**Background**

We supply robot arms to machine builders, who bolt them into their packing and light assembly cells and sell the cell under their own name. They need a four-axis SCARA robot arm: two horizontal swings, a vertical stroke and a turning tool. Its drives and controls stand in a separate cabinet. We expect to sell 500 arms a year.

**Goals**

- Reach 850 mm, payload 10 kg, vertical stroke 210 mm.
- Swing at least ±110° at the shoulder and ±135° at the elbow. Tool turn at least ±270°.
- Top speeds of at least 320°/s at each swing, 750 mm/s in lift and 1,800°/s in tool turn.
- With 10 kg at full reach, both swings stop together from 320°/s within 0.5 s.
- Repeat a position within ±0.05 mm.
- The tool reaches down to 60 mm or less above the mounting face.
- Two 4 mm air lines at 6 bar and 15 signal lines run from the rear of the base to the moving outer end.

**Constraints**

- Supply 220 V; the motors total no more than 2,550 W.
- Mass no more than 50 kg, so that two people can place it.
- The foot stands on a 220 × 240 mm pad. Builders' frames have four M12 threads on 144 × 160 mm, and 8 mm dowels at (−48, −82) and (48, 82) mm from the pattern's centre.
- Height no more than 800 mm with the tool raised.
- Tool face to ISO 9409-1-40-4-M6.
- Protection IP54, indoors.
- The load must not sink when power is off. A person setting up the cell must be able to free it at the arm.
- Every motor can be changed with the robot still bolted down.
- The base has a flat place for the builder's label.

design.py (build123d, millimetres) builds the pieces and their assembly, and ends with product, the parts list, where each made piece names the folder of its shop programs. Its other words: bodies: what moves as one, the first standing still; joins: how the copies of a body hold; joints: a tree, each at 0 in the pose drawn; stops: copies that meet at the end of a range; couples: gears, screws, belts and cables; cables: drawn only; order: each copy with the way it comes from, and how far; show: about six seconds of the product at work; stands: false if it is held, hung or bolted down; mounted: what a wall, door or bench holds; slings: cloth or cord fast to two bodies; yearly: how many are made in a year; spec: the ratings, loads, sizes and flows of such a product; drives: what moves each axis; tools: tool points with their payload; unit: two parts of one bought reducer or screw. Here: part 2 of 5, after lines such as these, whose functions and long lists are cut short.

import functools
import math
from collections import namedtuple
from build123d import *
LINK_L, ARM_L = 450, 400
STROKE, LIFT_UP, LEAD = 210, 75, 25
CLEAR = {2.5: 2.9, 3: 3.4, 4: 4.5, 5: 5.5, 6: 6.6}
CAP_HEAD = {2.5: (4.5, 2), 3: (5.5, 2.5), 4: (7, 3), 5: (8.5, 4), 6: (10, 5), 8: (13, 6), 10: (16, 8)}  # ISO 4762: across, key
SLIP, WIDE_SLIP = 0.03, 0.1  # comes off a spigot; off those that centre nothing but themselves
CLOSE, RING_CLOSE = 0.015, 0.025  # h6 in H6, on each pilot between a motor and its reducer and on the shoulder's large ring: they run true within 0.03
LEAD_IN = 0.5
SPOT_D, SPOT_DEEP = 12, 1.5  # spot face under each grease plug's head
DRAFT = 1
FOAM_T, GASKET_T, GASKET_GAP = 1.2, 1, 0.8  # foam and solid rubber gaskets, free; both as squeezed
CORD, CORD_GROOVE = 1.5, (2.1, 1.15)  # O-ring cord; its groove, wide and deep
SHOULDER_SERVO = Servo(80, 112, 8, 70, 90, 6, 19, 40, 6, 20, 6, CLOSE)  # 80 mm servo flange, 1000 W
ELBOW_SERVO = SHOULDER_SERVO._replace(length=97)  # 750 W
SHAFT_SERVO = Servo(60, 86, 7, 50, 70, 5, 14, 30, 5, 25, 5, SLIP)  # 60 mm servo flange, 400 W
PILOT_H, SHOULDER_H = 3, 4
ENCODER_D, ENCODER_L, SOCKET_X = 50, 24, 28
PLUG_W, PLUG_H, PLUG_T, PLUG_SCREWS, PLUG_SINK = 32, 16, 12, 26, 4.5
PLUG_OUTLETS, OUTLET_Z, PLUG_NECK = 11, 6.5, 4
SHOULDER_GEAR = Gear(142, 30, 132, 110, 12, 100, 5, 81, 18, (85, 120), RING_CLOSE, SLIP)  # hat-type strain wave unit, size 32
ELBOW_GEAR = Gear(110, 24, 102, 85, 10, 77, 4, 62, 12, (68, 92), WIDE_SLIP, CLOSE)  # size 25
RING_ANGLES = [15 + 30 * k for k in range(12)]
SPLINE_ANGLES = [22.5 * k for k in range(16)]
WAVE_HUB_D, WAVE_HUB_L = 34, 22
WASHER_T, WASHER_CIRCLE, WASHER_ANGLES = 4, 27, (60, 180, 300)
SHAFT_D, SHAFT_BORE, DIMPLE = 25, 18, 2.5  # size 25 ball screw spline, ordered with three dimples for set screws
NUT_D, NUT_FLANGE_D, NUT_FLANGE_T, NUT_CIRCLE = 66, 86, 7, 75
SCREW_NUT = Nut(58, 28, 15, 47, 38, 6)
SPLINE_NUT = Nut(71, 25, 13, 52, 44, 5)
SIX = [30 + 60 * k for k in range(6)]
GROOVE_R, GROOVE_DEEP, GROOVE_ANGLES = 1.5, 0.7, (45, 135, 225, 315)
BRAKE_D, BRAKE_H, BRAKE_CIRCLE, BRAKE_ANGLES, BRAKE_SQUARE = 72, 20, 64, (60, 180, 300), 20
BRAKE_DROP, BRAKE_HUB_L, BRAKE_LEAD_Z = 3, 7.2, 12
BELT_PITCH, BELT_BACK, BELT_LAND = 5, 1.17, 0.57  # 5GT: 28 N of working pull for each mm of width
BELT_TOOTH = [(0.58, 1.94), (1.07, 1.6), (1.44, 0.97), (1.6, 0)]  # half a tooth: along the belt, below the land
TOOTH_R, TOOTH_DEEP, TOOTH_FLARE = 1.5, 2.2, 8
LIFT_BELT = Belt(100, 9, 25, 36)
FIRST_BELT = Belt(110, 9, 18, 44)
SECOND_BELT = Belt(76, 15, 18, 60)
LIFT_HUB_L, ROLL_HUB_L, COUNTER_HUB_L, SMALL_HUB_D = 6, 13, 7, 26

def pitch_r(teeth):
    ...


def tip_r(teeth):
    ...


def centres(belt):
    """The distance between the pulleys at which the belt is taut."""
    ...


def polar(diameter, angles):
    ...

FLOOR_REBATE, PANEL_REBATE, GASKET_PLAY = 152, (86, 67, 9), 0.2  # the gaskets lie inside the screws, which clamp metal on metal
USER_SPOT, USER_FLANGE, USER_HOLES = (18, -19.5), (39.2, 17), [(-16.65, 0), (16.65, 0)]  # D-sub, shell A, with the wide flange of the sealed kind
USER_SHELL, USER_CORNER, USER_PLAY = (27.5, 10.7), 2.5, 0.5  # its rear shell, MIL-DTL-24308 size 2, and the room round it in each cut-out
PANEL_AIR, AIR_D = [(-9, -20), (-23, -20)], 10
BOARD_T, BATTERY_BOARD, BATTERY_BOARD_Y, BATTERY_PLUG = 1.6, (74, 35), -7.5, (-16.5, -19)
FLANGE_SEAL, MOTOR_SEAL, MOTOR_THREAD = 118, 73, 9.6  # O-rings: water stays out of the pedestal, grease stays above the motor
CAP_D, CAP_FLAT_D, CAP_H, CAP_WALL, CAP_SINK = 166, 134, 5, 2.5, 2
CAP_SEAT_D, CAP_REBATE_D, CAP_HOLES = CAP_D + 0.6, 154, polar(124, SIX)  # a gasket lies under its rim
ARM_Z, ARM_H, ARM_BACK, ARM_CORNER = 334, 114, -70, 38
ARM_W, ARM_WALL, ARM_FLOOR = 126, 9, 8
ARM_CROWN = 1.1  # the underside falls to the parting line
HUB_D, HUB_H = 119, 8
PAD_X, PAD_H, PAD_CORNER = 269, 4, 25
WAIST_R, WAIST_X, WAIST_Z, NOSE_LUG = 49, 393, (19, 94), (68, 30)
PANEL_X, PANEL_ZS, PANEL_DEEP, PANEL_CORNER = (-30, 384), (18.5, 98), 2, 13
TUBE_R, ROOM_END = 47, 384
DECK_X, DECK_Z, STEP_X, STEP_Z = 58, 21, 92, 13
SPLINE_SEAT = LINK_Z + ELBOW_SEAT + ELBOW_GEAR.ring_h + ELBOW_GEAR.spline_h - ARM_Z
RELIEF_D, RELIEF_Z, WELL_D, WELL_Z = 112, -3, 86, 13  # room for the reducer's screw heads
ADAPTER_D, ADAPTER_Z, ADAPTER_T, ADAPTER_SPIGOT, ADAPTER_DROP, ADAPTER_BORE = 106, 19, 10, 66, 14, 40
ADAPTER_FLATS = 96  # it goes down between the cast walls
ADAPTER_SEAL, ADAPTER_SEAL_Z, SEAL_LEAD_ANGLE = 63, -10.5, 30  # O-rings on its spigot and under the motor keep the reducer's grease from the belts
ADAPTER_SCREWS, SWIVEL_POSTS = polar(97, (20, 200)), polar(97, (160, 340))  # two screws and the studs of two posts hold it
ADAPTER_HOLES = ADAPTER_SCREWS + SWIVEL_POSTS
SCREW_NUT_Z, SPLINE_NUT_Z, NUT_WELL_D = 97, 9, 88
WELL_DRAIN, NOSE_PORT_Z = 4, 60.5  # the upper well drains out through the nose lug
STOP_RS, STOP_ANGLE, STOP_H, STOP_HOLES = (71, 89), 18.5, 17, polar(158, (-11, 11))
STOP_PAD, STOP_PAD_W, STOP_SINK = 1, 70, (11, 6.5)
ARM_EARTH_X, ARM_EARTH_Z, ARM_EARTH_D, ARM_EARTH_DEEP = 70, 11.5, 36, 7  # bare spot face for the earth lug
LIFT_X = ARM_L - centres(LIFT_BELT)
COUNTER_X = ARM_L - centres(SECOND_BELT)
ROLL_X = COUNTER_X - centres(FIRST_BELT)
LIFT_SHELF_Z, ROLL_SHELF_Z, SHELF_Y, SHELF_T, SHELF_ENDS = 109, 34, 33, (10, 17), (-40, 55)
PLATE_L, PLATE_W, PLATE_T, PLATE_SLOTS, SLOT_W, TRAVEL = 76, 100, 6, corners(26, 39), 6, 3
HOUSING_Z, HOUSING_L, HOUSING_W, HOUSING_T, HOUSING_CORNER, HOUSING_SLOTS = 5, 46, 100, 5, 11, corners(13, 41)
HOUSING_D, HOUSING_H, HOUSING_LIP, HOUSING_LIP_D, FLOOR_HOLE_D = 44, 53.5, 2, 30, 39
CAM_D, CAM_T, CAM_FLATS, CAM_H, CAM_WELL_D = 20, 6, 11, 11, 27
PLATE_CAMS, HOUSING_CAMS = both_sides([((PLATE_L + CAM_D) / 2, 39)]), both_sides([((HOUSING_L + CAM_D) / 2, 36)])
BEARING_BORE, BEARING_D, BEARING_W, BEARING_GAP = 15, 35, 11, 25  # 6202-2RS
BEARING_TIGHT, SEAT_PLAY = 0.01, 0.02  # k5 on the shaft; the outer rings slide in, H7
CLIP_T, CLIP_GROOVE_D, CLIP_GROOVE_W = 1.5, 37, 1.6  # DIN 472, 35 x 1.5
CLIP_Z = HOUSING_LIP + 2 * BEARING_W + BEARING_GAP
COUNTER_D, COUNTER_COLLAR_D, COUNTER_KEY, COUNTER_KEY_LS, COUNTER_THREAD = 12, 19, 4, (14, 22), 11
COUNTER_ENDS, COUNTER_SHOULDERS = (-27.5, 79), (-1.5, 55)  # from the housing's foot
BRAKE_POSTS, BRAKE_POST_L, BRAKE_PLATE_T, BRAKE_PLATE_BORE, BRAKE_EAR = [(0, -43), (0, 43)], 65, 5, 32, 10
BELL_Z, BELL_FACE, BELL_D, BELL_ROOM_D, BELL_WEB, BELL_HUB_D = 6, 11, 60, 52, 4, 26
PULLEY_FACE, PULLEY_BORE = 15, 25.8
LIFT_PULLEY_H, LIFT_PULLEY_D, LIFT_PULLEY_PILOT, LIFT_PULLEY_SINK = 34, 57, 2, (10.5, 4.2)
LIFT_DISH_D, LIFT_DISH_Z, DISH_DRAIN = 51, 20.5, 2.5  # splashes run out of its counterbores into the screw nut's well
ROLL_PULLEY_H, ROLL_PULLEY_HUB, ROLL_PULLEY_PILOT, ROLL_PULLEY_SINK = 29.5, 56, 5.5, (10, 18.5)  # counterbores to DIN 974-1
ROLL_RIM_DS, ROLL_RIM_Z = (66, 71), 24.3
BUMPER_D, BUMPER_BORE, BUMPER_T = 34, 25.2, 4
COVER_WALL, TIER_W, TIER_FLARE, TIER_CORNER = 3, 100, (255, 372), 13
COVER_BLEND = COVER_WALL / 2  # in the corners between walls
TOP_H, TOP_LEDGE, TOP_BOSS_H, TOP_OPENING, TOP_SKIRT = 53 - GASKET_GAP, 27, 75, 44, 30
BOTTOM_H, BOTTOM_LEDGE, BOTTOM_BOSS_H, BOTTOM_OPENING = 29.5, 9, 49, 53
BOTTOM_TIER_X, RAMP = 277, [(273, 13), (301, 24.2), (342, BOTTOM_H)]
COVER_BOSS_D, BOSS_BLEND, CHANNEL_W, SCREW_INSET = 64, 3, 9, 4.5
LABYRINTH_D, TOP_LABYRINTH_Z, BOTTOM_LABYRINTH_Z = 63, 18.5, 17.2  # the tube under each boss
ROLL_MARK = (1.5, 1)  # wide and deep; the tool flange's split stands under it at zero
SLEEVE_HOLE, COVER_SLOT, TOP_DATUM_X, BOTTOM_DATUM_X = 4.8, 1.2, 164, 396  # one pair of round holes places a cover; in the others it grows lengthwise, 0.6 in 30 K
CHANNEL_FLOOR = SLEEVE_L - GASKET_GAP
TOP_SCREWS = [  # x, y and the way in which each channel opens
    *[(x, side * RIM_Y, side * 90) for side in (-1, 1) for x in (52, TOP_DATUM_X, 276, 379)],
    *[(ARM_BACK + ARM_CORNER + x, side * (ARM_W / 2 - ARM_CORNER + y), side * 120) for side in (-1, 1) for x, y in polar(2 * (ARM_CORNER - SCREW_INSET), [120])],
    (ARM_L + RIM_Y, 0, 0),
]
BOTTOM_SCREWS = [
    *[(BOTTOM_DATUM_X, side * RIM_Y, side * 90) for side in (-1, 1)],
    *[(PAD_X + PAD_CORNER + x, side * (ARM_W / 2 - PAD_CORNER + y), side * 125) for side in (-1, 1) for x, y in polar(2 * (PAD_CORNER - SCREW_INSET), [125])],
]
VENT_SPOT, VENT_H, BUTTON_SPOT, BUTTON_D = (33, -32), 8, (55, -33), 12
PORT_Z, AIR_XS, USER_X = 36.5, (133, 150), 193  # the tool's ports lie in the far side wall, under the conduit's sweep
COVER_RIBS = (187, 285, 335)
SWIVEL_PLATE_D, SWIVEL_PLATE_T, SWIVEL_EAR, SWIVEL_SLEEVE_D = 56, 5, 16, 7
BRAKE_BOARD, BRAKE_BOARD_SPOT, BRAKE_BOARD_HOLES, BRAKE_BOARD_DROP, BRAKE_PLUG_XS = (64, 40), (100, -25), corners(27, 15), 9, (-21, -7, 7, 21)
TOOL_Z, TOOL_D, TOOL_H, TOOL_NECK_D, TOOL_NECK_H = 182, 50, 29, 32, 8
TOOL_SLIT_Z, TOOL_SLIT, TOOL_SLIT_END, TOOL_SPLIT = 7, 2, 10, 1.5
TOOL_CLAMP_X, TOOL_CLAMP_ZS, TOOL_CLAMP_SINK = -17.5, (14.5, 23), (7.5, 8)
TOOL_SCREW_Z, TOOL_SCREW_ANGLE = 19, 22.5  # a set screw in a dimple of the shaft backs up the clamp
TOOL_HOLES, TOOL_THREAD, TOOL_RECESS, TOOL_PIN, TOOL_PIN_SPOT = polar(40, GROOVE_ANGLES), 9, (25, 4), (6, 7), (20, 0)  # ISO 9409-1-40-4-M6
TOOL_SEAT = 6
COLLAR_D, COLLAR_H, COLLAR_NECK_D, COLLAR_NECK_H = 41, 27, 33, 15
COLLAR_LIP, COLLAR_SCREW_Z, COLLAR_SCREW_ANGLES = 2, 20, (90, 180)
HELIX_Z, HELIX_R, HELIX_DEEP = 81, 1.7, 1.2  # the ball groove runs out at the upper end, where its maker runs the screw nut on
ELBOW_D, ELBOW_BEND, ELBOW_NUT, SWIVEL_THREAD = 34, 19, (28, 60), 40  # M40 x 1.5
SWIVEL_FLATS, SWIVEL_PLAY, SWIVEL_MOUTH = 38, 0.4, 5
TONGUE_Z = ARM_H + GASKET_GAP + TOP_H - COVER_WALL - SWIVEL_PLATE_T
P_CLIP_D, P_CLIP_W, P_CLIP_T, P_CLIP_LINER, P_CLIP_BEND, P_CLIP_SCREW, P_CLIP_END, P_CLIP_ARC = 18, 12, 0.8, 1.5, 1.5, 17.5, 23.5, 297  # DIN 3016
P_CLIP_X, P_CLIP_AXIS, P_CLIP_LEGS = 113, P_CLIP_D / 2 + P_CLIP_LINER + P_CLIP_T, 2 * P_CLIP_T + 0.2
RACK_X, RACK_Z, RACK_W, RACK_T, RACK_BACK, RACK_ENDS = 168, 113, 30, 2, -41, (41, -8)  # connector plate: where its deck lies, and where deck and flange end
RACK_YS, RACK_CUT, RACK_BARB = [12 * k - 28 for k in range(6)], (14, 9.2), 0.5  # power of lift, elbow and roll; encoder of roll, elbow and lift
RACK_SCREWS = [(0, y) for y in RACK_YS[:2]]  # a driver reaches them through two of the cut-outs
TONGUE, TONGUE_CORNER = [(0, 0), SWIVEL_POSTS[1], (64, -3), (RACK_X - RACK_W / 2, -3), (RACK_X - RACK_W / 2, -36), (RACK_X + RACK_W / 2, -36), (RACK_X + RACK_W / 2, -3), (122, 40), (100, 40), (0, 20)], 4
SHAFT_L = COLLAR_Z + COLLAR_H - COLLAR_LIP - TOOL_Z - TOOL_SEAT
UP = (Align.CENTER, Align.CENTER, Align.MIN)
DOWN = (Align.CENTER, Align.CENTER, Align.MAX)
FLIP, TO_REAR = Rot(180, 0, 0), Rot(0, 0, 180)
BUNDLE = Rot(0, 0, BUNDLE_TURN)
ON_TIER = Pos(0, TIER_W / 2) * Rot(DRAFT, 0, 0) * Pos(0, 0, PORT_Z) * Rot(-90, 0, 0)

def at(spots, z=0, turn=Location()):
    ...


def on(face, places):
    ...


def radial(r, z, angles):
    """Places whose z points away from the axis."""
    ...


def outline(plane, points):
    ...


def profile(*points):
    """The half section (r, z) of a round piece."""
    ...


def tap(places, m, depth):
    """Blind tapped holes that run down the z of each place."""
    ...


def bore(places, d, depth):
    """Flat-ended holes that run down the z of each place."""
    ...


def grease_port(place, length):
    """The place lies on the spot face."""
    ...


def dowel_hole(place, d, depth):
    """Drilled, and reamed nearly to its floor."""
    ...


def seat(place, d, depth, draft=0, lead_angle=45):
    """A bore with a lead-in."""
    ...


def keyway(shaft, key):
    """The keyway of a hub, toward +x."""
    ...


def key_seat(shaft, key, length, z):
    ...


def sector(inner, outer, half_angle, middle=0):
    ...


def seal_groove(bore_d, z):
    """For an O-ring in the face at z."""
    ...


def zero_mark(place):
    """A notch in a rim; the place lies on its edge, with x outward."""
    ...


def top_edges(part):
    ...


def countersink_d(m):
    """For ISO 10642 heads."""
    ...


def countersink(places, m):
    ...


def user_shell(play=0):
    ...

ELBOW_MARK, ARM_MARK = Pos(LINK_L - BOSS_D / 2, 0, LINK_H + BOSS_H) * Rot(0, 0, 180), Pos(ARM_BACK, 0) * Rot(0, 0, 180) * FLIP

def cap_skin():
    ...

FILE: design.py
def cap_room():
    inside = CAP_H - CAP_WALL
    with BuildPart() as room:
        revolve(profile((0, 0), (CAP_D / 2 - 3, 0), (CAP_FLAT_D / 2, inside), (0, inside)), Axis.Z)
        with Locations(*CAP_HOLES):
            Cone(4, 4.2, inside, align=UP, mode=Mode.SUBTRACT)
    return room.part


def cap_openings():
    r, sink = CLEAR[4] / 2, countersink_d(4) / 2
    with BuildPart() as cuts:
        for place in at(CAP_HOLES):
            revolve(profile((0, 0), (r, 0), (r, CAP_H + r - sink), (sink + 1, CAP_H + 1), (0, CAP_H + 1)).moved(place), Axis(place))
    return cuts.part


def make_shoulder_cap():
    with BuildPart() as cap:
        add(cap_skin())
        add([cap_room(), cap_openings()], mode=Mode.SUBTRACT)
    return cap.part


def make_cap_gasket():
    with BuildPart() as gasket:
        Cylinder(CAP_SEAT_D / 2 - GASKET_PLAY, FOAM_T, align=UP)
        Hole(CAP_REBATE_D / 2 + GASKET_PLAY)
    return gasket.part


# ================================================================ outer arm
def arm_plan(inset=0, back=ARM_BACK, corner=ARM_CORNER):
    with BuildSketch() as plan:
        with Locations((ARM_L, 0)):
            Circle(ARM_W / 2 - inset)
            Rectangle(ARM_L - back - inset, ARM_W - 2 * inset, align=(Align.MAX, Align.CENTER))
        fillet(plan.vertices().group_by(Axis.X)[0], corner - inset)
    return plan.sketch


def pad_plan(inset=0):
    return arm_plan(inset, PAD_X, PAD_CORNER)


def side_panel(side):
    """The shallow recess in each side of the arm."""
    face = Plane(((PANEL_X[0] + PANEL_X[1]) / 2, side * ARM_W / 2, sum(PANEL_ZS) / 2), x_dir=(1, 0, 0), z_dir=(0, -side, 0))
    with BuildPart() as recess:
        with BuildSketch(face):
            RectangleRounded(PANEL_X[1] - PANEL_X[0], PANEL_ZS[1] - PANEL_ZS[0], PANEL_CORNER)
        extrude(amount=PANEL_DEEP, taper=45)
    return recess.part


def waist(grow=0):
    """What is left out of the nose between its two rims."""
    with BuildPart() as hollow:
        with BuildSketch(Plane.XY.offset(WAIST_Z[0] - grow)) as plan:
            with Locations((WAIST_X - grow / 2, 0)):
                Rectangle(100, ARM_W + 20, align=(Align.MIN, Align.CENTER))
            with Locations((ARM_L, 0)):
                Circle(WAIST_R, mode=Mode.SUBTRACT)
                Rectangle(20, 2 * WAIST_R, align=(Align.MAX, Align.CENTER), mode=Mode.SUBTRACT)
            fillet(plan.vertices().filter_by(lambda v: v.X < WAIST_X + 1 and abs(v.Y) < WAIST_R + 1), 5)
        extrude(amount=WAIST_Z[1] - WAIST_Z[0] + 2 * grow)
        fillet(hollow.edges().filter_by(Plane.XY).filter_by(lambda e: e.center().X < ARM_L + ARM_W / 2 - 5 and abs(e.center().Y) < ARM_W / 2 + 5 and e.length < 170), 3)
    return hollow.part


def shelf_holes(x):
    return [(x + dx, dy) for dx, dy in PLATE_SLOTS + PLATE_CAMS]


def arm_room(stock=0, above=0):
    """The cored hollow with its deck and the two pairs of motor shelves."""
    wall = ARM_W / 2 - ARM_WALL
    with BuildPart() as room:
        with BuildSketch(Plane.XY.offset(ARM_FLOOR)) as plan:
            add(arm_plan(ARM_WALL))
            with Locations((ROOM_END, 0)):
                Rectangle(100, ARM_W, align=(Align.MIN, Align.CENTER), mode=Mode.SUBTRACT)
            with Locations((ARM_L, 0)):
                Circle(TUBE_R, mode=Mode.SUBTRACT)
            fillet(plan.vertices().filter_by(lambda v: v.X > ROOM_END - 1), 4)
        extrude(amount=ARM_H - ARM_FLOOR + above)
        deck = [(ARM_BACK, 0), (STEP_X + STEP_Z, 0), (STEP_X, STEP_Z), (DECK_X + DECK_Z - STEP_Z, STEP_Z), (DECK_X, DECK_Z), (ARM_BACK, DECK_Z)]
        extrude(profile(*deck), ARM_W, both=True, mode=Mode.SUBTRACT)
        floor = [edge for face in room.faces() if face.normal_at().Z < -0.5 for edge in face.edges()]
        fillet([edge for edge in floor if floor.count(edge) == 1], 3)
        for x, z in ((ROLL_X, ROLL_SHELF_Z), (LIFT_X, LIFT_SHELF_Z)):
            for side in (-1, 1):
                section = [(SHELF_Y, z + stock), (wall - 4, z + stock), (wall - 1, z), (wall + 1, z), (wall + 1, z - SHELF_T[1]), (SHELF_Y, z - SHELF_T[0])]
                extrude(outline(Plane.YZ.offset(x + SHELF_ENDS[0]), [(side * y, high) for y, high in section]), SHELF_ENDS[1] - SHELF_ENDS[0], dir=(1, 0, 0), mode=Mode.SUBTRACT)
    return room.part


def housing_seat():
    """It guides the counter housing as the second belt is tightened."""
    with BuildSketch(Plane.XY.offset(HOUSING_Z)) as plan:
        with Locations((COUNTER_X, 0)):
            RectangleRounded(HOUSING_L + 2 * TRAVEL, HOUSING_W + 0.4, HOUSING_CORNER)
    return plan.sketch


NOSE_PORT, WELL_OUTLET = [Pos(ARM_L, 0) * radial(r, z, [0])[0] for r, z in ((WAIST_R - SPOT_DEEP, NOSE_PORT_Z), (NOSE_LUG[0], SCREW_NUT_Z + WELL_DRAIN / 2 + 0.1))]
NOSE_PORT_L, WELL_OUTLET_L = WAIST_R - SPOT_DEEP - NUT_D / 2 + 0.5, NOSE_LUG[0] - NUT_WELL_D / 2 + 0.5


def make_outer_arm():
    nose, gear = Pos(ARM_L, 0), ELBOW_GEAR
    with BuildPart() as arm:
        extrude(arm_plan(), ARM_H)
        extrude(outline(Plane.YZ, [(0, 0), (ARM_W, 2 * ARM_CROWN), (ARM_W, -1), (-ARM_W, -1), (-ARM_W, 2 * ARM_CROWN)]), 2 * ARM_L, both=True, mode=Mode.SUBTRACT)
        extrude(pad_plan().moved(Pos(0, 0, -PAD_H)), 2 * PAD_H)
        with Locations((ARM_L, 0, -PAD_H)):
            Box(*NOSE_LUG, ARM_H + PAD_H, align=(Align.MIN, Align.CENTER, Align.MIN))
        Cylinder(HUB_D / 2, 2 * HUB_H)
        Box(STOP_RS[1], STOP_PAD_W, 2 * STOP_PAD, align=(Align.MIN, Align.CENTER, Align.CENTER))
        add([waist(), side_panel(-1), side_panel(1), arm_room()], mode=Mode.SUBTRACT)
        # elbow reducer and motor
        bore([Pos(0, 0, -HUB_H) * FLIP], RELIEF_D, HUB_H + RELIEF_Z)
        seat(Pos(0, 0, RELIEF_Z) * FLIP, gear.spline_d, SPLINE_SEAT - RELIEF_Z)
        bore([Pos(0, 0, ADAPTER_Z) * FLIP], ADAPTER_D + 1, ADAPTER_T)
        bore([Pos(0, 0, DECK_Z)], WELL_D, DECK_Z - WELL_Z)
        seat(Pos(0, 0, WELL_Z), ADAPTER_SPIGOT, WELL_Z, lead_angle=SEAL_LEAD_ANGLE)
        bore(at(polar(gear.spline_circle, SPLINE_ANGLES), WELL_Z), CLEAR[gear.screw], WELL_Z)
        bore(at(ADAPTER_HOLES, ADAPTER_Z), 5, ADAPTER_Z - RELIEF_Z)
        bore(at(STOP_HOLES, STEP_Z), 6, STEP_Z + STOP_PAD)
        zero_mark(ARM_MARK)
        # nuts
        bore([nose * Pos(0, 0, ARM_H)], NUT_WELL_D, ARM_H - SCREW_NUT_Z)
        bore([nose * Pos(0, 0, -PAD_H) * FLIP], NUT_WELL_D, SPLINE_NUT_Z + PAD_H)
        for face in (nose * Pos(0, 0, SCREW_NUT_Z), nose * Pos(0, 0, SPLINE_NUT_Z) * FLIP):
            seat(face, NUT_D, 50)
            tap(on(face, at(polar(NUT_CIRCLE, SIX))), 5, 11)
        bore([WELL_OUTLET], WELL_DRAIN, WELL_OUTLET_L)
        grease_port(NOSE_PORT, NOSE_PORT_L)  # grease reaches the shaft between the two nuts
        # countershaft and motor shelves
        extrude(housing_seat(), ARM_FLOOR, mode=Mode.SUBTRACT)
        bore([Pos(COUNTER_X, 0, HOUSING_Z)], FLOOR_HOLE_D, HOUSING_Z + PAD_H)
        bore(on(Pos(COUNTER_X, 0), at(HOUSING_CAMS, ARM_FLOOR)), CAM_WELL_D, ARM_FLOOR - HOUSING_Z)
        bore(on(Pos(COUNTER_X, 0), at(HOUSING_SLOTS + HOUSING_CAMS, HOUSING_Z)), 5, HOUSING_Z + PAD_H)
        bore(at(shelf_holes(ROLL_X), ROLL_SHELF_Z) + at(shelf_holes(LIFT_X), LIFT_SHELF_Z), 5, SHELF_T[1] - 3)
        # earth
        bore([Pos(ARM_EARTH_X, 0, DECK_Z)], ARM_EARTH_D, DECK_Z - ARM_EARTH_Z)
        tap([Pos(ARM_EARTH_X, 0, ARM_EARTH_Z)], 4, ARM_EARTH_DEEP)
        # covers
        tap(at(TOP_SCREWS, ARM_H), 3, 8)
        tap(at(BOTTOM_SCREWS, -PAD_H, FLIP), 3, 8)
    return arm.part


def make_elbow_adapter():
    servo, spigot = ELBOW_SERVO, (ADAPTER_SPIGOT - CLOSE) / 2
    with BuildPart() as adapter:
        revolve(profile((ADAPTER_BORE / 2, -ADAPTER_DROP), (spigot - 1, -ADAPTER_DROP), (spigot, 1 - ADAPTER_DROP), (spigot, 0), (ADAPTER_D / 2, 0), (ADAPTER_D / 2, ADAPTER_T), (ADAPTER_BORE / 2, ADAPTER_T)), Axis.Z)
        Box(2 * ADAPTER_D, ADAPTER_FLATS, ADAPTER_D, mode=Mode.INTERSECT)
        seat(Pos(0, 0, ADAPTER_T), servo.pilot, PILOT_H + 1)
        seal_groove(MOTOR_SEAL, ADAPTER_T)
        with BuildSketch(Plane.XZ):
            with Locations((spigot, ADAPTER_SEAL_Z)):
                Rectangle(2 * CORD_GROOVE[1], CORD_GROOVE[0])
        revolve(axis=Axis.Z, mode=Mode.SUBTRACT)
        bore(at(polar(servo.circle, GROOVE_ANGLES), ADAPTER_T), servo.screw, ADAPTER_T)
        bore(at(ADAPTER_HOLES, ADAPTER_T), CLEAR[5], ADAPTER_T)
    return adapter.part


def make_elbow_stop():
    with BuildPart() as stop:
        extrude(sector(*STOP_RS, STOP_ANGLE), STOP_H)
        bore(at(STOP_HOLES, STOP_H), CLEAR[6], STOP_H)
        bore(at(STOP_HOLES, STOP_H), *STOP_SINK)
    return stop.part


# ================================================================ belt drives
def motor_plate_plan():
    with BuildSketch() as plan:
        RectangleRounded(PLATE_L, PLATE_W, 3)
        with Locations(*PLATE_SLOTS):
            SlotCenterToCenter(2 * TRAVEL, SLOT_W, mode=Mode.SUBTRACT)
    return plan.sketch


def make_motor_plate():
    servo = SHAFT_SERVO
    with BuildPart() as plate:
        extrude(motor_plate_plan(), PLATE_T)
        seat(FLIP, servo.pilot, PLATE_T)
        bore(at(polar(servo.circle, GROOVE_ANGLES), PLATE_T), servo.screw, PLATE_T)
        bore(at(polar(BRAKE_CIRCLE, BRAKE_ANGLES), PLATE_T), 4, PLATE_T)
    return plate.part


def cam_hexagon():
    with BuildSketch(Plane.XY.offset(CAM_H)) as plan:
        with Locations((0, TRAVEL)):
            RegularPolygon(CAM_FLATS / 2, 6, major_radius=False)
    return plan.sketch


def make_tension_cam():
    """Turned from above by its hexagon, it pushes a motor plate or the counter housing along its slots; its screw locks it."""
    with BuildPart() as cam:
        Cylinder(CAM_D / 2, CAM_T, align=UP)
        extrude(cam_hexagon(), CAM_T - CAM_H)
        bore([Pos(0, TRAVEL, CAM_H)], CLEAR[5], CAM_H)
    return cam.part


def make_counter_housing():
    with BuildPart() as housing:
        with BuildSketch():
            RectangleRounded(HOUSING_L, HOUSING_W, HOUSING_CORNER)
            with Locations(*HOUSING_SLOTS):
                SlotCenterToCenter(2 * TRAVEL, SLOT_W, mode=Mode.SUBTRACT)
        extrude(amount=HOUSING_T)
        Cylinder(HOUSING_D / 2, HOUSING_H, align=UP)
        seat(Pos(0, 0, HOUSING_H), BEARING_D + SEAT_PLAY, HOUSING_H - HOUSING_LIP)
        Hole(HOUSING_LIP_D / 2)
        bore([Pos(0, 0, CLIP_Z + CLIP_GROOVE_W)], CLIP_GROOVE_D, CLIP_GROOVE_W)
        bore(at(BRAKE_POSTS, HOUSING_T), CLEAR[4], HOUSING_T)
        countersink(at(BRAKE_POSTS, 0, FLIP), 4)
    return housing.part


def make_bearing_spacer():
    """Between the two outer rings, as long as the countershaft's collar."""
    with BuildPart() as spacer:
        Cylinder((BEARING_D - WIDE_SLIP) / 2, BEARING_GAP, align=UP)
        chamfer(spacer.edges().filter_by(GeomType.CIRCLE), LEAD_IN)
        Hole(HOUSING_LIP_D / 2)
    return spacer.part


def brake_plate_plan():
    with BuildSketch() as plan:
        Circle(BRAKE_D / 2)
        SlotCenterPoint((0, 0), BRAKE_POSTS[1], BRAKE_EAR)
        fillet(plan.vertices().filter_by(lambda v: BRAKE_D / 4 < abs(v.Y) < BRAKE_D / 2), 3)
        Circle(BRAKE_PLATE_BORE / 2, mode=Mode.SUBTRACT)
    return plan.sketch


def make_brake_plate():
    """It carries the roll brake over the bell pulley. Without that brake the load would screw the shaft down through the held screw nut."""
    with BuildPart() as plate:
        extrude(brake_plate_plan(), BRAKE_PLATE_T)
        bore(at(BRAKE_POSTS, BRAKE_PLATE_T), CLEAR[4], BRAKE_PLATE_T)
        bore(at(polar(BRAKE_CIRCLE, BRAKE_ANGLES), BRAKE_PLATE_T), 4, BRAKE_PLATE_T)
    return plate.part


COUNTER_KEY_ZS = (COUNTER_SHOULDERS[0] - 1 - COUNTER_KEY_LS[0] / 2, COUNTER_SHOULDERS[1] + 1 + COUNTER_KEY_LS[1] / 2)
COLLAR_ZS = (HOUSING_LIP + BEARING_W, HOUSING_LIP + BEARING_W + BEARING_GAP)


def make_countershaft():
    end, journal, collar, c = (COUNTER_D - SLIP / 2) / 2, (BEARING_BORE + BEARING_TIGHT) / 2, COUNTER_COLLAR_D / 2, LEAD_IN
    (z0, z5), (z1, z4), (z2, z3) = COUNTER_ENDS, COUNTER_SHOULDERS, COLLAR_ZS
    with BuildPart() as shaft:
        revolve(profile((0, z0), (end - c, z0), (end, z0 + c), (end, z1), (journal - c, z1), (journal, z1 + c), (journal, z2), (collar, z2), (collar, z3), (journal, z3),
                        (journal, z4 - c), (journal - c, z4), (end, z4), (end, z5 - c), (end - c, z5), (0, z5)), Axis.Z)
        for length, z in zip(COUNTER_KEY_LS, COUNTER_KEY_ZS):
            key_seat(COUNTER_D, COUNTER_KEY, length, z)
        tap([Pos(0, 0, z5)], 4, COUNTER_THREAD)
    return shaft.part


def groove_path(teeth):
    """The middle of the cutter that forms one groove, on +x: in along one flank and out along the other."""
    root = tip_r(teeth) - TOOTH_DEEP + TOOTH_R
    spread = 3 * math.tan(math.radians(TOOTH_FLARE))
    return [(root + 3, -spread), (root, 0), (root + 3, spread)]


def toothed(teeth, start=0):
    """The outline of a 5GT pulley."""
    mouth_a, root, mouth_b = groove_path(teeth)
    with BuildSketch() as groove:
        for mouth in (mouth_a, mouth_b):
            SlotCenterPoint(((root[0] + mouth[0]) / 2, mouth[1] / 2), mouth, 2 * TOOTH_R)
    with BuildSketch() as wheel:
        Circle(tip_r(teeth))
        with PolarLocations(0, teeth, start):
            add(groove.sketch, mode=Mode.SUBTRACT)
    return wheel.sketch


BELL_SEAT = COUNTER_SHOULDERS[1] - BELL_Z
BELL_H = HOUSING_T + BRAKE_POST_L + BRAKE_PLATE_T - BRAKE_DROP - BELL_Z
BELL_SCREW_Z = (BELL_SEAT + BELL_WEB + BELL_H) / 2


def make_bell_pulley():
    """It hangs down round the housing, so that the first belt pulls between the two bearings."""
    with BuildPart() as pulley:
        extrude(toothed(FIRST_BELT.large), BELL_FACE)
        Cylinder(BELL_D / 2, BELL_SEAT + BELL_WEB, align=UP)
        Cylinder(BELL_HUB_D / 2, BELL_H, align=UP)
        bore([FLIP], BELL_ROOM_D, BELL_SEAT)
        seat(Pos(0, 0, BELL_SEAT) * FLIP, COUNTER_D, BELL_H)
        keyway(COUNTER_D, COUNTER_KEY)
        bore(radial(BELL_HUB_D / 2, BELL_SCREW_Z, (0, 90)), 4, BELL_HUB_D / 2 - 4)
    return pulley.part


def nut_pulley_holes(nut, height, pilot, sink):
    seat(FLIP, nut.nose_d, pilot)
    Hole(PULLEY_BORE / 2)
    bore(at(polar(nut.circle, SIX), height), CLEAR[nut.screw], height)
    bore(at(polar(nut.circle, SIX), height), *sink)


DISH_DRAINS = radial(LIFT_PULLEY_D / 2, LIFT_DISH_Z - LIFT_PULLEY_SINK[1] + DISH_DRAIN / 2 + 0.1, SIX)
DISH_DRAIN_L = (LIFT_PULLEY_D - SCREW_NUT.circle - LIFT_PULLEY_SINK[0]) / 2 + 1


def make_lift_pulley():
    with BuildPart() as pulley:
        extrude(toothed(LIFT_BELT.large), PULLEY_FACE)
        with Locations((0, 0, PULLEY_FACE)):
            Cylinder(LIFT_PULLEY_D / 2, LIFT_PULLEY_H - PULLEY_FACE, align=UP)
        chamfer(top_edges(pulley), LEAD_IN)
        seat(Pos(0, 0, LIFT_PULLEY_H), LIFT_DISH_D, LIFT_PULLEY_H - LIFT_DISH_Z)
        nut_pulley_holes(SCREW_NUT, LIFT_DISH_Z, LIFT_PULLEY_PILOT, LIFT_PULLEY_SINK)
        bore(DISH_DRAINS, DISH_DRAIN, DISH_DRAIN_L)
    return pulley.part

def make_roll_pulley():
    inner, outer = [d / 2 for d in ROLL_RIM_DS]
    with BuildPart() as pulley:
        extrude(toothed(SECOND_BELT.large), PULLEY_FACE)
        Cylinder(ROLL_PULLEY_HUB / 2, ROLL_PULLEY_H, align=UP)
        chamfer(top_edges(pulley), LEAD_IN)
        revolve(profile((inner, PULLEY_FACE), (outer, PULLEY_FACE), (outer, ROLL_RIM_Z), (inner, ROLL_RIM_Z)), Axis.Z)
        nut_pulley_holes(SPLINE_NUT, ROLL_PULLEY_H, ROLL_PULLEY_PILOT, ROLL_PULLEY_SINK)
    return pulley.part


def make_stop_ring():
    """It cushions the shaft if it overruns its stroke. The lift is mastered with the tool flange against the lower one."""
    with BuildPart() as ring:
        Cylinder(BUMPER_D / 2, BUMPER_T, align=UP)
        Hole(BUMPER_BORE / 2)
    return ring.part


# ================================================================ shaft fittings
TOOL_CLAMPS = [Pos(TOOL_CLAMP_X, -TOOL_CLAMP_SINK[1], z) * Rot(90, 0, 0) for z in TOOL_CLAMP_ZS]


def make_tool_flange():
    r, neck, top, c = TOOL_D / 2, TOOL_NECK_D / 2, TOOL_H + TOOL_NECK_H, LEAD_IN
    with BuildPart() as flange:
        revolve(profile((SHAFT_BORE / 2, 0), (r - 1, 0), (r, 1), (r, TOOL_H - c), (r - c, TOOL_H), (neck, TOOL_H), (neck, top - c), (neck - c, top), (SHAFT_BORE / 2, top)), Axis.Z)
        seat(Pos(0, 0, top), SHAFT_D, top - TOOL_SEAT)
        seat(FLIP, *TOOL_RECESS)
        tap(at(TOOL_HOLES, 0, FLIP), 6, TOOL_THREAD)
        dowel_hole(Pos(*TOOL_PIN_SPOT) * FLIP, *TOOL_PIN)
        bore([place * FLIP for place in TOOL_CLAMPS], TOOL_CLAMP_SINK[0], r)
        bore(TOOL_CLAMPS, CLEAR[4], TOOL_CLAMP_SINK[1])
        bore(TOOL_CLAMPS, 4, TOOL_D)
        bore(radial(r, TOOL_SCREW_Z, [TOOL_SCREW_ANGLE]), 5, r - 5)
        with Locations((TOOL_SLIT_END, 0, TOOL_SLIT_Z)):
            Box(TOOL_D, TOOL_D, TOOL_SLIT, align=(Align.MAX, Align.CENTER, Align.MIN), mode=Mode.SUBTRACT)
        with Locations((0, 0, TOOL_SLIT_Z + 1)):
            Box(TOOL_D, TOOL_SPLIT, top, align=(Align.MAX, Align.CENTER, Align.MIN), mode=Mode.SUBTRACT)
    return flange.part


def make_top_collar():
    r, neck, c = COLLAR_D / 2, COLLAR_NECK_D / 2, LEAD_IN
    with BuildPart() as collar:
        revolve(profile((SHAFT_BORE / 2, 0), (neck - c, 0), (neck, c), (neck, COLLAR_NECK_H), (r - c, COLLAR_NECK_H), (r, COLLAR_NECK_H + c), (r, COLLAR_H - 1), (r - 1, COLLAR_H), (SHAFT_BORE / 2, COLLAR_H)), Axis.Z)
        seat(FLIP, SHAFT_D, COLLAR_H - COLLAR_LIP)
        bore(radial(r, COLLAR_SCREW_Z, COLLAR_SCREW_ANGLES), 5, r - 5)
    return collar.part


# ================================================================ covers
def tier_plan(inset, back, corner, start):
    """The narrow upper tier of a cover, which flares out to the full width at the nose."""
    narrow, wide, (x0, x1) = TIER_W / 2 - inset, ARM_W / 2 - inset, (start, TIER_FLARE[1])
    with BuildSketch() as scoops:
        for side in (-1, 1):
            with BuildLine():
                middle = ((x0 + x1) / 2, side * (narrow + wide) / 2)
                Polyline((x1, side * wide), (x1, side * ARM_W), (back - 1, side * ARM_W), (back - 1, side * narrow), (x0, side * narrow))
                TangentArc((x0, side * narrow), middle, tangent=(1, 0))
                TangentArc((x1, side * wide), middle, tangent=(-1, 0))
            make_face()
    with BuildSketch() as plan:
        add(arm_plan(inset, back, corner))
        add(scoops.sketch, mode=Mode.SUBTRACT)
        fillet(plan.vertices().filter_by(lambda v: abs(abs(v.Y) - narrow) < 0.01 and v.X < x0 - 1), TIER_CORNER - inset)
    return plan.sketch


def drafted(plan, height, edge):
    with BuildPart() as block:
        extrude(plan, height, dir=(0, 0, 1), taper=DRAFT)
        fillet(top_edges(block), edge)
    return block.part


def cover_boss(inset, height):
    with BuildSketch() as plan:
        with Locations((ARM_L, 0)):
            Circle(COVER_BOSS_D / 2 + height * math.tan(math.radians(DRAFT)) - inset)
    return drafted(plan.sketch, height - inset, 1 if inset else 2)


def boss_root(skin, z):
    return skin.edges().filter_by(GeomType.CIRCLE).filter_by(lambda e: abs(e.arc_center.Z - z) < 0.01 and abs(e.arc_center.X - ARM_L) < 0.01 and e.radius < COVER_BOSS_D / 2 + 2)


def ledge_root(skin, tier, z):
    """Where the upper tier rises from the ledge at z."""
    return skin.edges().filter_by(lambda e: abs(max((e @ 0).Z, (e @ 1).Z) - z) < 0.01 and tier.distance_to(e @ 0.5) < 0.01)


def channels(screws, grow=0):
    """The upright channels in which the screws of a cover sit; grown, the wall behind them."""
    with BuildSketch(Plane.XY.offset(0 if grow else CHANNEL_FLOOR)) as plan:
        with Locations(*[Pos(x, y) * Rot(0, 0, way) * Pos(5, 0) for x, y, way in screws]):
            SlotCenterToCenter(10, CHANNEL_W + 2 * grow)
    with BuildPart() as posts:
        extrude(plan.sketch, TOP_H + 1, taper=-0.6)
    return posts.part


@functools.cache
def top_skin(inset=0):
    tier = drafted(tier_plan(inset, ARM_BACK, ARM_CORNER, TIER_FLARE[0]), TOP_H - inset, 6 - inset)
    with BuildPart() as skin:
        add(drafted(arm_plan(inset), TOP_LEDGE - inset, 5 - inset))
        add(tier)
        fillet(ledge_root(skin, tier, TOP_LEDGE - inset), COVER_BLEND + inset)
        add(cover_boss(inset, TOP_BOSS_H))
        if not inset:
            fillet(boss_root(skin, TOP_H), BOSS_BLEND)
    return skin.part


def pins(spots, d, z0, z1):
    """Core pins that widen from z0 to z1."""
    grow = abs(z1 - z0) * math.tan(math.radians(DRAFT))
    way = Location() if z1 > z0 else FLIP
    return [Solid.make_cone(d / 2, d / 2 + grow, abs(z1 - z0)).moved(place) for place in at(spots, z0, way)]


def sleeve_holes(screws, datum):
    with BuildPart() as cuts:
        add(pins([screw for screw in screws if screw[0] == datum], SLEEVE_HOLE, 0, CHANNEL_FLOOR + 1))
        with BuildSketch():
            with Locations(*at([screw for screw in screws if screw[0] != datum])):
                SlotCenterToCenter(COVER_SLOT, SLEEVE_HOLE)
        extrude(amount=CHANNEL_FLOOR + 1, taper=-DRAFT)
    return cuts.part


def top_openings():
    """All that the cavity's steel takes out of the top cover."""
    roof = TOP_H - COVER_WALL
    with BuildPart() as cuts:
        add(channels(TOP_SCREWS))
        add(sleeve_holes(TOP_SCREWS, TOP_DATUM_X))
        add(pins([(ARM_L, 0)], TOP_OPENING, TOP_SKIRT, TOP_BOSS_H + 1))
        for spots, d in (([(0, 0)], SWIVEL_THREAD + SWIVEL_PLAY), (SWIVEL_POSTS, SWIVEL_SLEEVE_D + 0.2), ([VENT_SPOT], AIR_D + 0.3), ([BUTTON_SPOT], BUTTON_D + 0.3)):
            add(pins(spots, d, roof, TOP_H + 1))
    return cuts.part


def side_openings(reach=COVER_WALL):
    """What a side core takes out of it for the tool's ports; reach: how far its pins stand out of the wall."""
    x, y, z = ON_TIER.position
    with BuildSketch(Plane((x, y - COVER_WALL - 1, z), x_dir=(1, 0, 0), z_dir=(0, 1, 0))) as ports:
        with Locations(*[(x, 0) for x in AIR_XS]):
            Circle((AIR_D + 0.3) / 2)
        with Locations((USER_X, 0)):
            add(user_shell(USER_PLAY))
            with Locations(*USER_HOLES):
                Circle(CLEAR[3] / 2)
    with BuildPart() as cuts:
        for port in ports.sketch.faces():
            extrude(port, COVER_WALL + 1 + reach, dir=(0, 1, 0), taper=-DRAFT)
    return cuts.part


def labyrinth_tube(z, roof, boss_h):
    """It carries a cover's boss on inward, round the rim or hub of the nut's pulley."""
    with BuildPart() as tube:
        add(pins([(ARM_L, 0)], LABYRINTH_D, z, roof + 1))
        add(cover_boss(COVER_WALL, boss_h), mode=Mode.SUBTRACT)
    return tube.part


def top_room():
    """All that the core takes out of it."""
    roof, posts = TOP_H - COVER_WALL, [(BRAKE_BOARD_SPOT[0] + x, BRAKE_BOARD_SPOT[1] + y) for x, y in BRAKE_BOARD_HOLES]
    with BuildPart() as room:
        add(top_skin(COVER_WALL))
        add(channels(TOP_SCREWS, COVER_WALL - 0.5), mode=Mode.SUBTRACT)
        add(pins([(ARM_L, 0)], TOP_OPENING + 4, TOP_SKIRT, TOP_BOSS_H), mode=Mode.SUBTRACT)  # skirt: it hangs inside the pulley's rim
        add(labyrinth_tube(TOP_LABYRINTH_Z, roof, TOP_BOSS_H), mode=Mode.SUBTRACT)
        fillet(boss_root(room, roof) + boss_root(room, TOP_BOSS_H - COVER_WALL).sort_by(SortBy.RADIUS)[:1], COVER_BLEND)
        add(pins(posts, 6.4, roof - BRAKE_BOARD_DROP, TOP_H), mode=Mode.SUBTRACT)
        add(pins(posts, 2.2, roof, roof - BRAKE_BOARD_DROP))
        with BuildSketch(Plane.XY.offset(roof - 5)):
            with Locations(*[(x, 0) for x in COVER_RIBS]):
                Rectangle(1.5, ARM_W)
        extrude(amount=6, taper=-DRAFT, mode=Mode.SUBTRACT)
    return room.part


def make_top_cover():
    with BuildPart() as cover:
        add(top_skin())
        add(top_room(), mode=Mode.SUBTRACT)
        add(top_openings(), mode=Mode.SUBTRACT)
        add(side_openings(), mode=Mode.SUBTRACT)
    return cover.part


def swivel_hole():
    """For the swivel's thread with its two flats."""
    with BuildSketch() as hole:
        Circle((SWIVEL_THREAD + SWIVEL_PLAY) / 2)
        Rectangle(2 * SWIVEL_THREAD, SWIVEL_FLATS + SWIVEL_PLAY / 2, mode=Mode.INTERSECT)
    return hole.sketch


TONGUE_HOLES = [(BUNDLE * Pos(P_CLIP_X, P_CLIP_SCREW, SWIVEL_PLATE_T), 5), *[(place, 4) for place in on(Pos(RACK_X, 0), at(RACK_SCREWS, SWIVEL_PLATE_T))]]


def swivel_plate_blank():
    with BuildSketch() as tongue:
        Polygon(*TONGUE, align=None)
        fillet(tongue.vertices().filter_by(lambda v: v.X > SWIVEL_POSTS[1][0] + 1), TONGUE_CORNER)
    with BuildPart() as plate:
        with BuildSketch() as plan:
            Circle(SWIVEL_PLATE_D / 2)
            SlotCenterPoint((0, 0), SWIVEL_POSTS[0], SWIVEL_EAR)
            fillet(plan.vertices().filter_by(lambda v: abs(v.Y) > 0.5 and math.hypot(v.X, v.Y) < SWIVEL_PLATE_D / 2 + 1), 6)
            add(tongue.sketch)
            add(swivel_hole(), mode=Mode.SUBTRACT)
        extrude(amount=SWIVEL_PLATE_T)
        bore(at(SWIVEL_POSTS, SWIVEL_PLATE_T), CLEAR[5], SWIVEL_PLATE_T)
    return plate.part


def make_swivel_plate():
    """Under the top cover's roof, on two posts: it takes the conduit's push and the harness's twist down to the casting."""
    with BuildPart() as plate:
        add(swivel_plate_blank())
        for place, m in TONGUE_HOLES:
            bore([place], m, SWIVEL_PLATE_T)
    return plate.part


def rack_cuts():
    with BuildSketch() as cuts:
        with Locations(*[(0, y) for y in RACK_YS]):
            Rectangle(*RACK_CUT)
    return cuts.sketch


def make_connector_plate():
    """It hangs under the tongue and holds the six connectors at which the moving harness ends."""
    t, top, (deck, flange) = RACK_T, TONGUE_Z - RACK_Z, RACK_ENDS
    with BuildPart() as plate:
        with BuildSketch(Plane.YZ) as section:
            Polygon((deck, -t), (deck, 0), (RACK_BACK, 0), (RACK_BACK, top - t), (flange, top - t), (flange, top), (RACK_BACK - t, top), (RACK_BACK - t, -t), align=None)
            fillet(section.vertices().group_by(Axis.X)[0], 2 * t)
            fillet(section.vertices().filter_by(lambda v: abs(v.X - RACK_BACK) < 0.01), t)
        extrude(amount=RACK_W / 2, both=True)
        extrude(rack_cuts(), -t, mode=Mode.SUBTRACT)
        bore(at(RACK_SCREWS, top), CLEAR[4], t)
    return plate.part


@functools.cache
def bottom_skin(inset=0):
    """Drawn with its rim on z = 0 and its boss up; it is fitted the other way round."""
    ramp = [(x, z - inset) for x, z in RAMP]
    with BuildPart() as tier:
        extrude(tier_plan(inset, BOTTOM_TIER_X, 5, BOTTOM_TIER_X + 30), BOTTOM_H - inset, dir=(0, 0, 1), taper=DRAFT)
        with BuildSketch(Plane.XZ):
            with BuildLine():
                gentle = TangentArc(ramp[2], ramp[1], tangent=(-1, 0))
                TangentArc(ramp[1], ramp[0], tangent=gentle % 1)
                Polyline(ramp[0], (ramp[0][0], BOTTOM_BOSS_H), (ramp[2][0], BOTTOM_BOSS_H), ramp[2])
            make_face()
        extrude(amount=ARM_W, both=True, mode=Mode.SUBTRACT)
        crown = [e for face in tier.faces() if face.normal_at().Z > 0.5 for e in face.edges()]
        fillet([e for e in crown if crown.count(e) == 1], 4 - inset)
    with BuildPart() as skin:
        add(drafted(pad_plan(inset), BOTTOM_LEDGE - inset, 4 - inset))
        add(tier.part)
        fillet(ledge_root(skin, tier.part, BOTTOM_LEDGE - inset), COVER_BLEND + inset)
        add(cover_boss(inset, BOTTOM_BOSS_H))
        if not inset:
            fillet(boss_root(skin, BOTTOM_H), BOSS_BLEND)
    return skin.part


def bottom_openings():
    with BuildPart() as cuts:
        add(channels(BOTTOM_SCREWS))
        add(sleeve_holes(BOTTOM_SCREWS, BOTTOM_DATUM_X))
        add(pins([(ARM_L, 0)], BOTTOM_OPENING, BOTTOM_BOSS_H - COVER_WALL, BOTTOM_BOSS_H + 1))
        with Locations((ARM_L, 0, BOTTOM_BOSS_H - ROLL_MARK[1])):
            Box(COVER_BOSS_D / 2 + 2, ROLL_MARK[0], 2 * ROLL_MARK[1], align=(Align.MAX, Align.CENTER, Align.MIN))
    return cuts.part


def bottom_room():
    with BuildPart() as room:
        add(bottom_skin(COVER_WALL))
        add(channels(BOTTOM_SCREWS, COVER_WALL - 0.5), mode=Mode.SUBTRACT)
        add(labyrinth_tube(BOTTOM_LABYRINTH_Z, BOTTOM_H - COVER_WALL, BOTTOM_BOSS_H), mode=Mode.SUBTRACT)
        fillet(boss_root(room, BOTTOM_H - COVER_WALL), COVER_BLEND)
    return room.part


def make_bottom_cover():
    with BuildPart() as cover:
        add(bottom_skin())
        add(bottom_room(), mode=Mode.SUBTRACT)
        add(bottom_openings(), mode=Mode.SUBTRACT)
    return cover.part


def cover_gasket(plan, screws):
    with BuildPart() as gasket:
        extrude(plan(GASKET_PLAY), FOAM_T)
        extrude(plan(ARM_WALL), FOAM_T, mode=Mode.SUBTRACT)
        bore(at(screws, FOAM_T), SLEEVE_HOLE, FOAM_T)
    return gasket.part


def make_top_gasket():
    return cover_gasket(arm_plan, TOP_SCREWS)


def make_bottom_cover_gasket():
    return cover_gasket(pad_plan, BOTTOM_SCREWS)


def make_brake_board():
    with BuildPart() as board:
        with BuildSketch():
            RectangleRounded(*BRAKE_BOARD, 3)
        extrude(amount=BOARD_T)
        bore(at(BRAKE_BOARD_HOLES, BOARD_T), 3.2, BOARD_T)
    return board.part


# ================================================================ bought: servo motors
def plug_seat(servo):
    return Location(Plane((SOCKET_X, 0, ENCODER_L / 2 - servo.length), x_dir=(0, 1, 0), z_dir=(1, 0, 0)))


def servo_key_z(servo):
    return servo.reach - 1 - servo.key_l / 2


def rotor_profile(servo, play):
    """Shaft shoulder, magnets, tail and encoder disc, from the flange backward."""
    neck, drum, tail = servo.shaft / 2 + 1.5 + play, servo.frame * 0.26 + 5 * play, ENCODER_L - servo.length
    return [(neck, SHOULDER_H), (neck, -14 + play), (drum, -14 + play), (drum, tail + 8 - play), (5 + play, tail + 8 - play), (5 + play, tail - 10 + play), (16 + play, tail - 10 + play), (16 + play, tail - 12 - play), (0, tail - 12 - play)]


def servo_case(servo):
    holes = polar(servo.circle, GROOVE_ANGLES)
    with BuildPart() as case:
        with BuildSketch():
            Rectangle(servo.frame, servo.frame)
            Circle(servo.circle / 2 + servo.screw + 1, mode=Mode.INTERSECT)
        extrude(amount=ENCODER_L - servo.length)
        with BuildSketch(Plane.XY.offset(-servo.flange)):
            with PolarLocations(servo.circle / 2 + 5, 4, 45):
                SlotCenterToCenter(10, CAP_HEAD[servo.screw][0] + 2)
        extrude(amount=-servo.length, mode=Mode.SUBTRACT)
        Cylinder(ENCODER_D / 2, servo.length, align=DOWN)
        with Locations(plug_seat(servo)):
            Box(PLUG_W, PLUG_H, 14, align=DOWN)
            Box(18, 8, 5, align=DOWN, mode=Mode.SUBTRACT)
            with Locations((-9, 0)):
                Box(2, 2.2, 5, align=DOWN, mode=Mode.SUBTRACT)
        pilot = (servo.pilot - servo.play) / 2
        revolve(profile((0, 0), (pilot, 0), (pilot, PILOT_H - LEAD_IN), (pilot - LEAD_IN, PILOT_H), (0, PILOT_H)), Axis.Z)
        revolve(profile((0, SHOULDER_H), *rotor_profile(servo, 0.05)), Axis.Z, mode=Mode.SUBTRACT)
        bore(at(holes), CLEAR[servo.screw], servo.flange)
        bore(on(plug_seat(servo), at(polar(PLUG_SCREWS, (0, 180)))), 2.5, 6)
    return case.part


def servo_rotor(servo):
    r = (servo.shaft - 0.01) / 2
    with BuildPart() as rotor:
        revolve(profile((0, servo.reach), (r - LEAD_IN, servo.reach), (r, servo.reach - LEAD_IN), (r, SHOULDER_H), *rotor_profile(servo, 0)), Axis.Z)
        key_seat(servo.shaft, servo.key, servo.key_l, servo_key_z(servo))
        bore([Pos(0, 0, servo.reach)], servo.end_screw, 15)
    return rotor.part


def motor_plug(way):
    """Power and encoder in one keyed plug; its two outlets look forward (1) or backward (-1)."""
    outlets = [Pos(x, way * (PLUG_H / 2 + PLUG_NECK), OUTLET_Z) * Rot(-90 * way, 0, 0) for x, _ in polar(PLUG_OUTLETS, (0, 180))]
    with BuildPart() as plug:
        with BuildSketch():
            RectangleRounded(PLUG_W, PLUG_H, 2)
        extrude(amount=PLUG_T)
        Box(17.8, 7.8, 4.5, align=DOWN)
        with Locations((-8.9, 0)):
            Box(2, 2, 4.5, align=DOWN)
        with Locations(*outlets):
            Cylinder(4.5, PLUG_NECK, align=DOWN)
        bore(outlets, 6.2, PLUG_NECK)
        bore(at(polar(PLUG_SCREWS, (0, 180)), PLUG_T), CLEAR[2.5], PLUG_T)
        bore(at(polar(PLUG_SCREWS, (0, 180)), PLUG_T), 4.8, PLUG_SINK)
    return plug.part


def make_shoulder_motor():
    return servo_case(SHOULDER_SERVO)


def make_shoulder_rotor():
    return servo_rotor(SHOULDER_SERVO)


def make_elbow_motor():
    return servo_case(ELBOW_SERVO)


def make_elbow_rotor():
    return servo_rotor(ELBOW_SERVO)


def make_shaft_motor():
    return servo_case(SHAFT_SERVO)


def make_shaft_rotor():
    return servo_rotor(SHAFT_SERVO)


# ================================================================ bought: strain wave units
def raceway(gear, play):
    """The inner ring's outside, with the crossed rollers, from the circular spline up."""
    r, middle, roller = gear.spline_d / 2 + 1 + play, gear.spline_h + gear.ring_h / 2 - 1, gear.ring_h / 8
    return [(r, gear.spline_h), (r, middle - roller), (r + roller, middle), (r, middle + roller), (r, gear.spline_h + gear.ring_h - 3 + 20 * play)]


def circular_spline(gear):  # with the output bearing's inner ring
    pilot, cup, race = (gear.spline_d - gear.spline_play) / 2, gear.cup_d / 2, raceway(gear, 0)
    holes = at(polar(gear.spline_circle, SPLINE_ANGLES), 0, FLIP)
    with BuildPart() as ring:
        revolve(profile((cup + 0.05, 0), (pilot - LEAD_IN, 0), (pilot, LEAD_IN), (pilot, gear.spline_h), *race, (cup + 1.5, race[-1][1]), (cup + 1.5, gear.spline_h), (cup + 0.05, gear.spline_h)), Axis.Z)
        bore(holes, CLEAR[gear.screw], gear.spline_h)
        bore(holes, gear.screw, gear.spline_h + 13)
        seal_groove(gear.seals[0], 0)
    return ring.part


def flexspline(gear):
    """The thin hat with the output bearing's outer ring."""
    r, cup, top, race = (gear.ring_d - gear.ring_play) / 2, gear.cup_d / 2, gear.spline_h + gear.ring_h, raceway(gear, 0.05)
    with BuildPart() as ring:
        revolve(profile((cup - 0.7, 1), (cup, 1), (cup, race[-1][1]), *race[::-1], (r, gear.spline_h), (r, top - LEAD_IN), (r - LEAD_IN, top), (race[0][0], top), (race[0][0], top - 1.2), (cup - 0.7, top - 1.2)), Axis.Z)
        bore(at(polar(gear.ring_circle, RING_ANGLES), top), CLEAR[gear.screw], gear.ring_h)
        seal_groove(gear.seals[1], top)
    return ring.part


def wave_cam(gear, near, far):
    """The cam in its thin ball bearing; near and far: its middle, toward and away from the circular spline's face."""
    r, wide = gear.cup_d / 2 - 0.75, gear.spline_h
    revolve(profile(*near, (r - 9, 4), (r - 8, 1), (r - LEAD_IN, 1), (r, 1 + LEAD_IN), (r, wide - LEAD_IN), (r - LEAD_IN, wide), (r - 8, wide), (r - 9, wide - 3), *far), Axis.Z)
    for z in (1, wide):
        revolve(profile((r - 6, z - 1.5), (r - 2, z - 1.5), (r - 2, z + 1.5), (r - 6, z + 1.5)), Axis.Z, mode=Mode.SUBTRACT)


def make_elbow_wave_generator():
    gear, servo, hub = ELBOW_GEAR, ELBOW_SERVO, WAVE_HUB_D / 2
    foot = gear.hub_end - WAVE_HUB_L
    with BuildPart() as cam:
        wave_cam(gear, [(0, foot), (hub, foot), (hub, 4)], [(hub, gear.spline_h - 3), (hub, gear.hub_end), (0, gear.hub_end)])
        seat(Pos(0, 0, foot) * FLIP, servo.shaft, WAVE_HUB_L)
        keyway(servo.shaft, servo.key)
        bore(at(polar(WASHER_CIRCLE, WASHER_ANGLES), gear.hub_end), 3, 9)
    return cam.part


def make_shoulder_wave_generator():
    """For a motor on the hat's side: its hub reaches through the hat, and the washer lies in a cup."""
    gear, servo, hub = SHOULDER_GEAR, SHOULDER_SERVO, WAVE_HUB_D / 2
    cup, foot = hub + 1, gear.hub_end + WAVE_HUB_L
    with BuildPart() as cam:
        wave_cam(gear, [(0, gear.hub_end), (cup, gear.hub_end), (cup, 4)], [(cup + 3, gear.spline_h - 3), (cup + 3, gear.hub_end + 3), (hub, gear.hub_end + 7), (hub, foot), (0, foot)])
        seat(Pos(0, 0, foot), servo.shaft, WAVE_HUB_L)
        keyway(servo.shaft, servo.key)
        bore(at(polar(WASHER_CIRCLE, WASHER_ANGLES), gear.hub_end, FLIP), 3, 9)
    return cam.part


def make_o_ring(bore_d):
    with BuildPart() as ring:
        Torus((bore_d + CORD) / 2, CORD / 2)
    return ring.part


# ================================================================ bought: ball screw spline
def spline_grooves(play):
    with BuildSketch() as rows:
        with Locations(*polar(SHAFT_D + 2 * (GROOVE_R - GROOVE_DEEP), GROOVE_ANGLES)):
            Circle(GROOVE_R - play)
    return rows.sketch


def make_shaft():
    r, lie = (SHAFT_D - 0.02) / 2, SHAFT_D / 2 + HELIX_R - HELIX_DEEP
    path = Helix(LEAD, LEAD, lie)
    with BuildPart() as turn:
        with BuildSketch(Plane(path @ 0, z_dir=path % 0)):
            Circle(HELIX_R)
        sweep(path=path, is_frenet=True)
    with BuildPart() as shaft:
        revolve(profile((SHAFT_BORE / 2, 0), (r - LEAD_IN, 0), (r, LEAD_IN), (r, SHAFT_L - LEAD_IN), (r - LEAD_IN, SHAFT_L), (SHAFT_BORE / 2, SHAFT_L)), Axis.Z)
        extrude(spline_grooves(0), SHAFT_L, mode=Mode.SUBTRACT)
        for k in range(math.ceil((SHAFT_L + HELIX_R - HELIX_Z) / LEAD)):
            add(turn.part.moved(Pos(0, 0, HELIX_Z + k * LEAD) * Rot(0, 0, -180)), mode=Mode.SUBTRACT)
        bore(radial(SHAFT_D / 2, SHAFT_L + COLLAR_LIP - COLLAR_H + COLLAR_SCREW_Z, COLLAR_SCREW_ANGLES), 5.05, DIMPLE)
        bore(radial(SHAFT_D / 2, TOOL_SCREW_Z - TOOL_SEAT, [TOOL_SCREW_ANGLE]), 5.05, DIMPLE)
    return shaft.part


def ball_rows(nut, play):
    """The nut's outside with its two rows of support balls, from the far end of the ring to its flange."""
    r, low = nut.nose_d / 2 + play, NUT_FLANGE_T - nut.ring_l
    return [point for z in (low + 6, NUT_FLANGE_T - 7) for point in ((r, z - 3), (r + 2.5, z - 1), (r + 2.5, z + 1), (r, z + 3))]


def nut_ring(nut):
    r, inner, low = (NUT_D - SLIP) / 2, (nut.nose_d - SLIP) / 2 + 0.05, NUT_FLANGE_T - nut.ring_l
    with BuildPart() as ring:
        revolve(profile((inner, NUT_FLANGE_T), (NUT_FLANGE_D / 2, NUT_FLANGE_T), (NUT_FLANGE_D / 2, 0), (r, 0), (r, low + 1), (r - 1, low), (inner, low), *ball_rows(nut, 0.05 - SLIP / 2)), Axis.Z)
        bore(at(polar(NUT_CIRCLE, SIX), NUT_FLANGE_T), CLEAR[5], NUT_FLANGE_T)
    return ring.part


def nut_body(nut, splined):
    r, top, inner = (nut.nose_d - SLIP) / 2, NUT_FLANGE_T + nut.nose, SHAFT_D / 2 + 0.03
    with BuildPart() as body:
        revolve(profile((inner, top - nut.length), (r, top - nut.length), *ball_rows(nut, -SLIP / 2), (r, top - LEAD_IN), (r - LEAD_IN, top), (inner, top)), Axis.Z)
        if splined:
            extrude(spline_grooves(0.04).moved(Pos(0, 0, top - nut.length)), nut.length)
        bore(at(polar(nut.circle, SIX), top), nut.screw, 14)
    return body.part


# ================================================================ bought: belts, small pulleys, brake, bearings
def belt_point(belt, s, h):
    """The point that lies s along the pitch line, clockwise from behind the small pulley, and h outside it."""
    r1, r2, span = pitch_r(belt.small), pitch_r(belt.large), centres(belt)
    lean, half = math.asin((r2 - r1) / span), belt.teeth * BELT_PITCH / 2
    s %= 2 * half
    side, s = (1, s) if s <= half else (-1, 2 * half - s)
    wrap, run = r1 * (math.pi / 2 - lean), span * math.cos(lean)
    if s < wrap:
        return -(r1 + h) * math.cos(s / r1), side * (r1 + h) * math.sin(s / r1)
    if s < wrap + run:
        return -(r1 + h) * math.sin(lean) + (s - wrap) * math.cos(lean), side * ((r1 + h) * math.cos(lean) + (s - wrap) * math.sin(lean))
    return span + (r2 + h) * math.cos((half - s) / r2), side * (r2 + h) * math.sin((half - s) / r2)


def make_belt(belt):
    tooth = [(-s, deep) for s, deep in BELT_TOOTH[::-1]] + BELT_TOOTH
    r1, r2, span = pitch_r(belt.small) + BELT_BACK, pitch_r(belt.large) + BELT_BACK, centres(belt)
    lean = math.asin((r2 - r1) / span)
    a, b = (-r1 * math.sin(lean), r1 * math.cos(lean)), (span - r2 * math.sin(lean), r2 * math.cos(lean))
    with BuildPart() as loop:
        with BuildSketch():
            with BuildLine():
                Line(b, a)
                ThreePointArc(a, (-r1, 0), (a[0], -a[1]))
                Line((a[0], -a[1]), (b[0], -b[1]))
                ThreePointArc((b[0], -b[1]), (span + r2, 0), b)
            make_face()
            Polygon(*[belt_point(belt, k * BELT_PITCH + s, -BELT_LAND - deep) for k in range(belt.teeth) for s, deep in tooth][::-1], align=None, mode=Mode.SUBTRACT)
        extrude(amount=belt.width / 2, both=True)
    return loop.part


def small_pulley_l(belt, hub):
    return hub + belt.width + 4


def make_small_pulley(belt, hub, shaft, key):
    length = small_pulley_l(belt, hub)
    with BuildPart() as pulley:
        extrude(toothed(belt.small, 180).moved(Pos(0, 0, hub + 1)), belt.width + 2)
        with Locations((0, 0, hub), (0, 0, length - 1)):
            Cylinder(round(tip_r(belt.small) + 2.2), 1, align=UP)
        Cylinder(SMALL_HUB_D / 2, hub, align=UP)
        seat(FLIP, shaft, length)
        keyway(shaft, key)
        bore(radial(SMALL_HUB_D / 2, hub / 2, (0, 90)), 4, SMALL_HUB_D / 2 - 4)
    return pulley.part
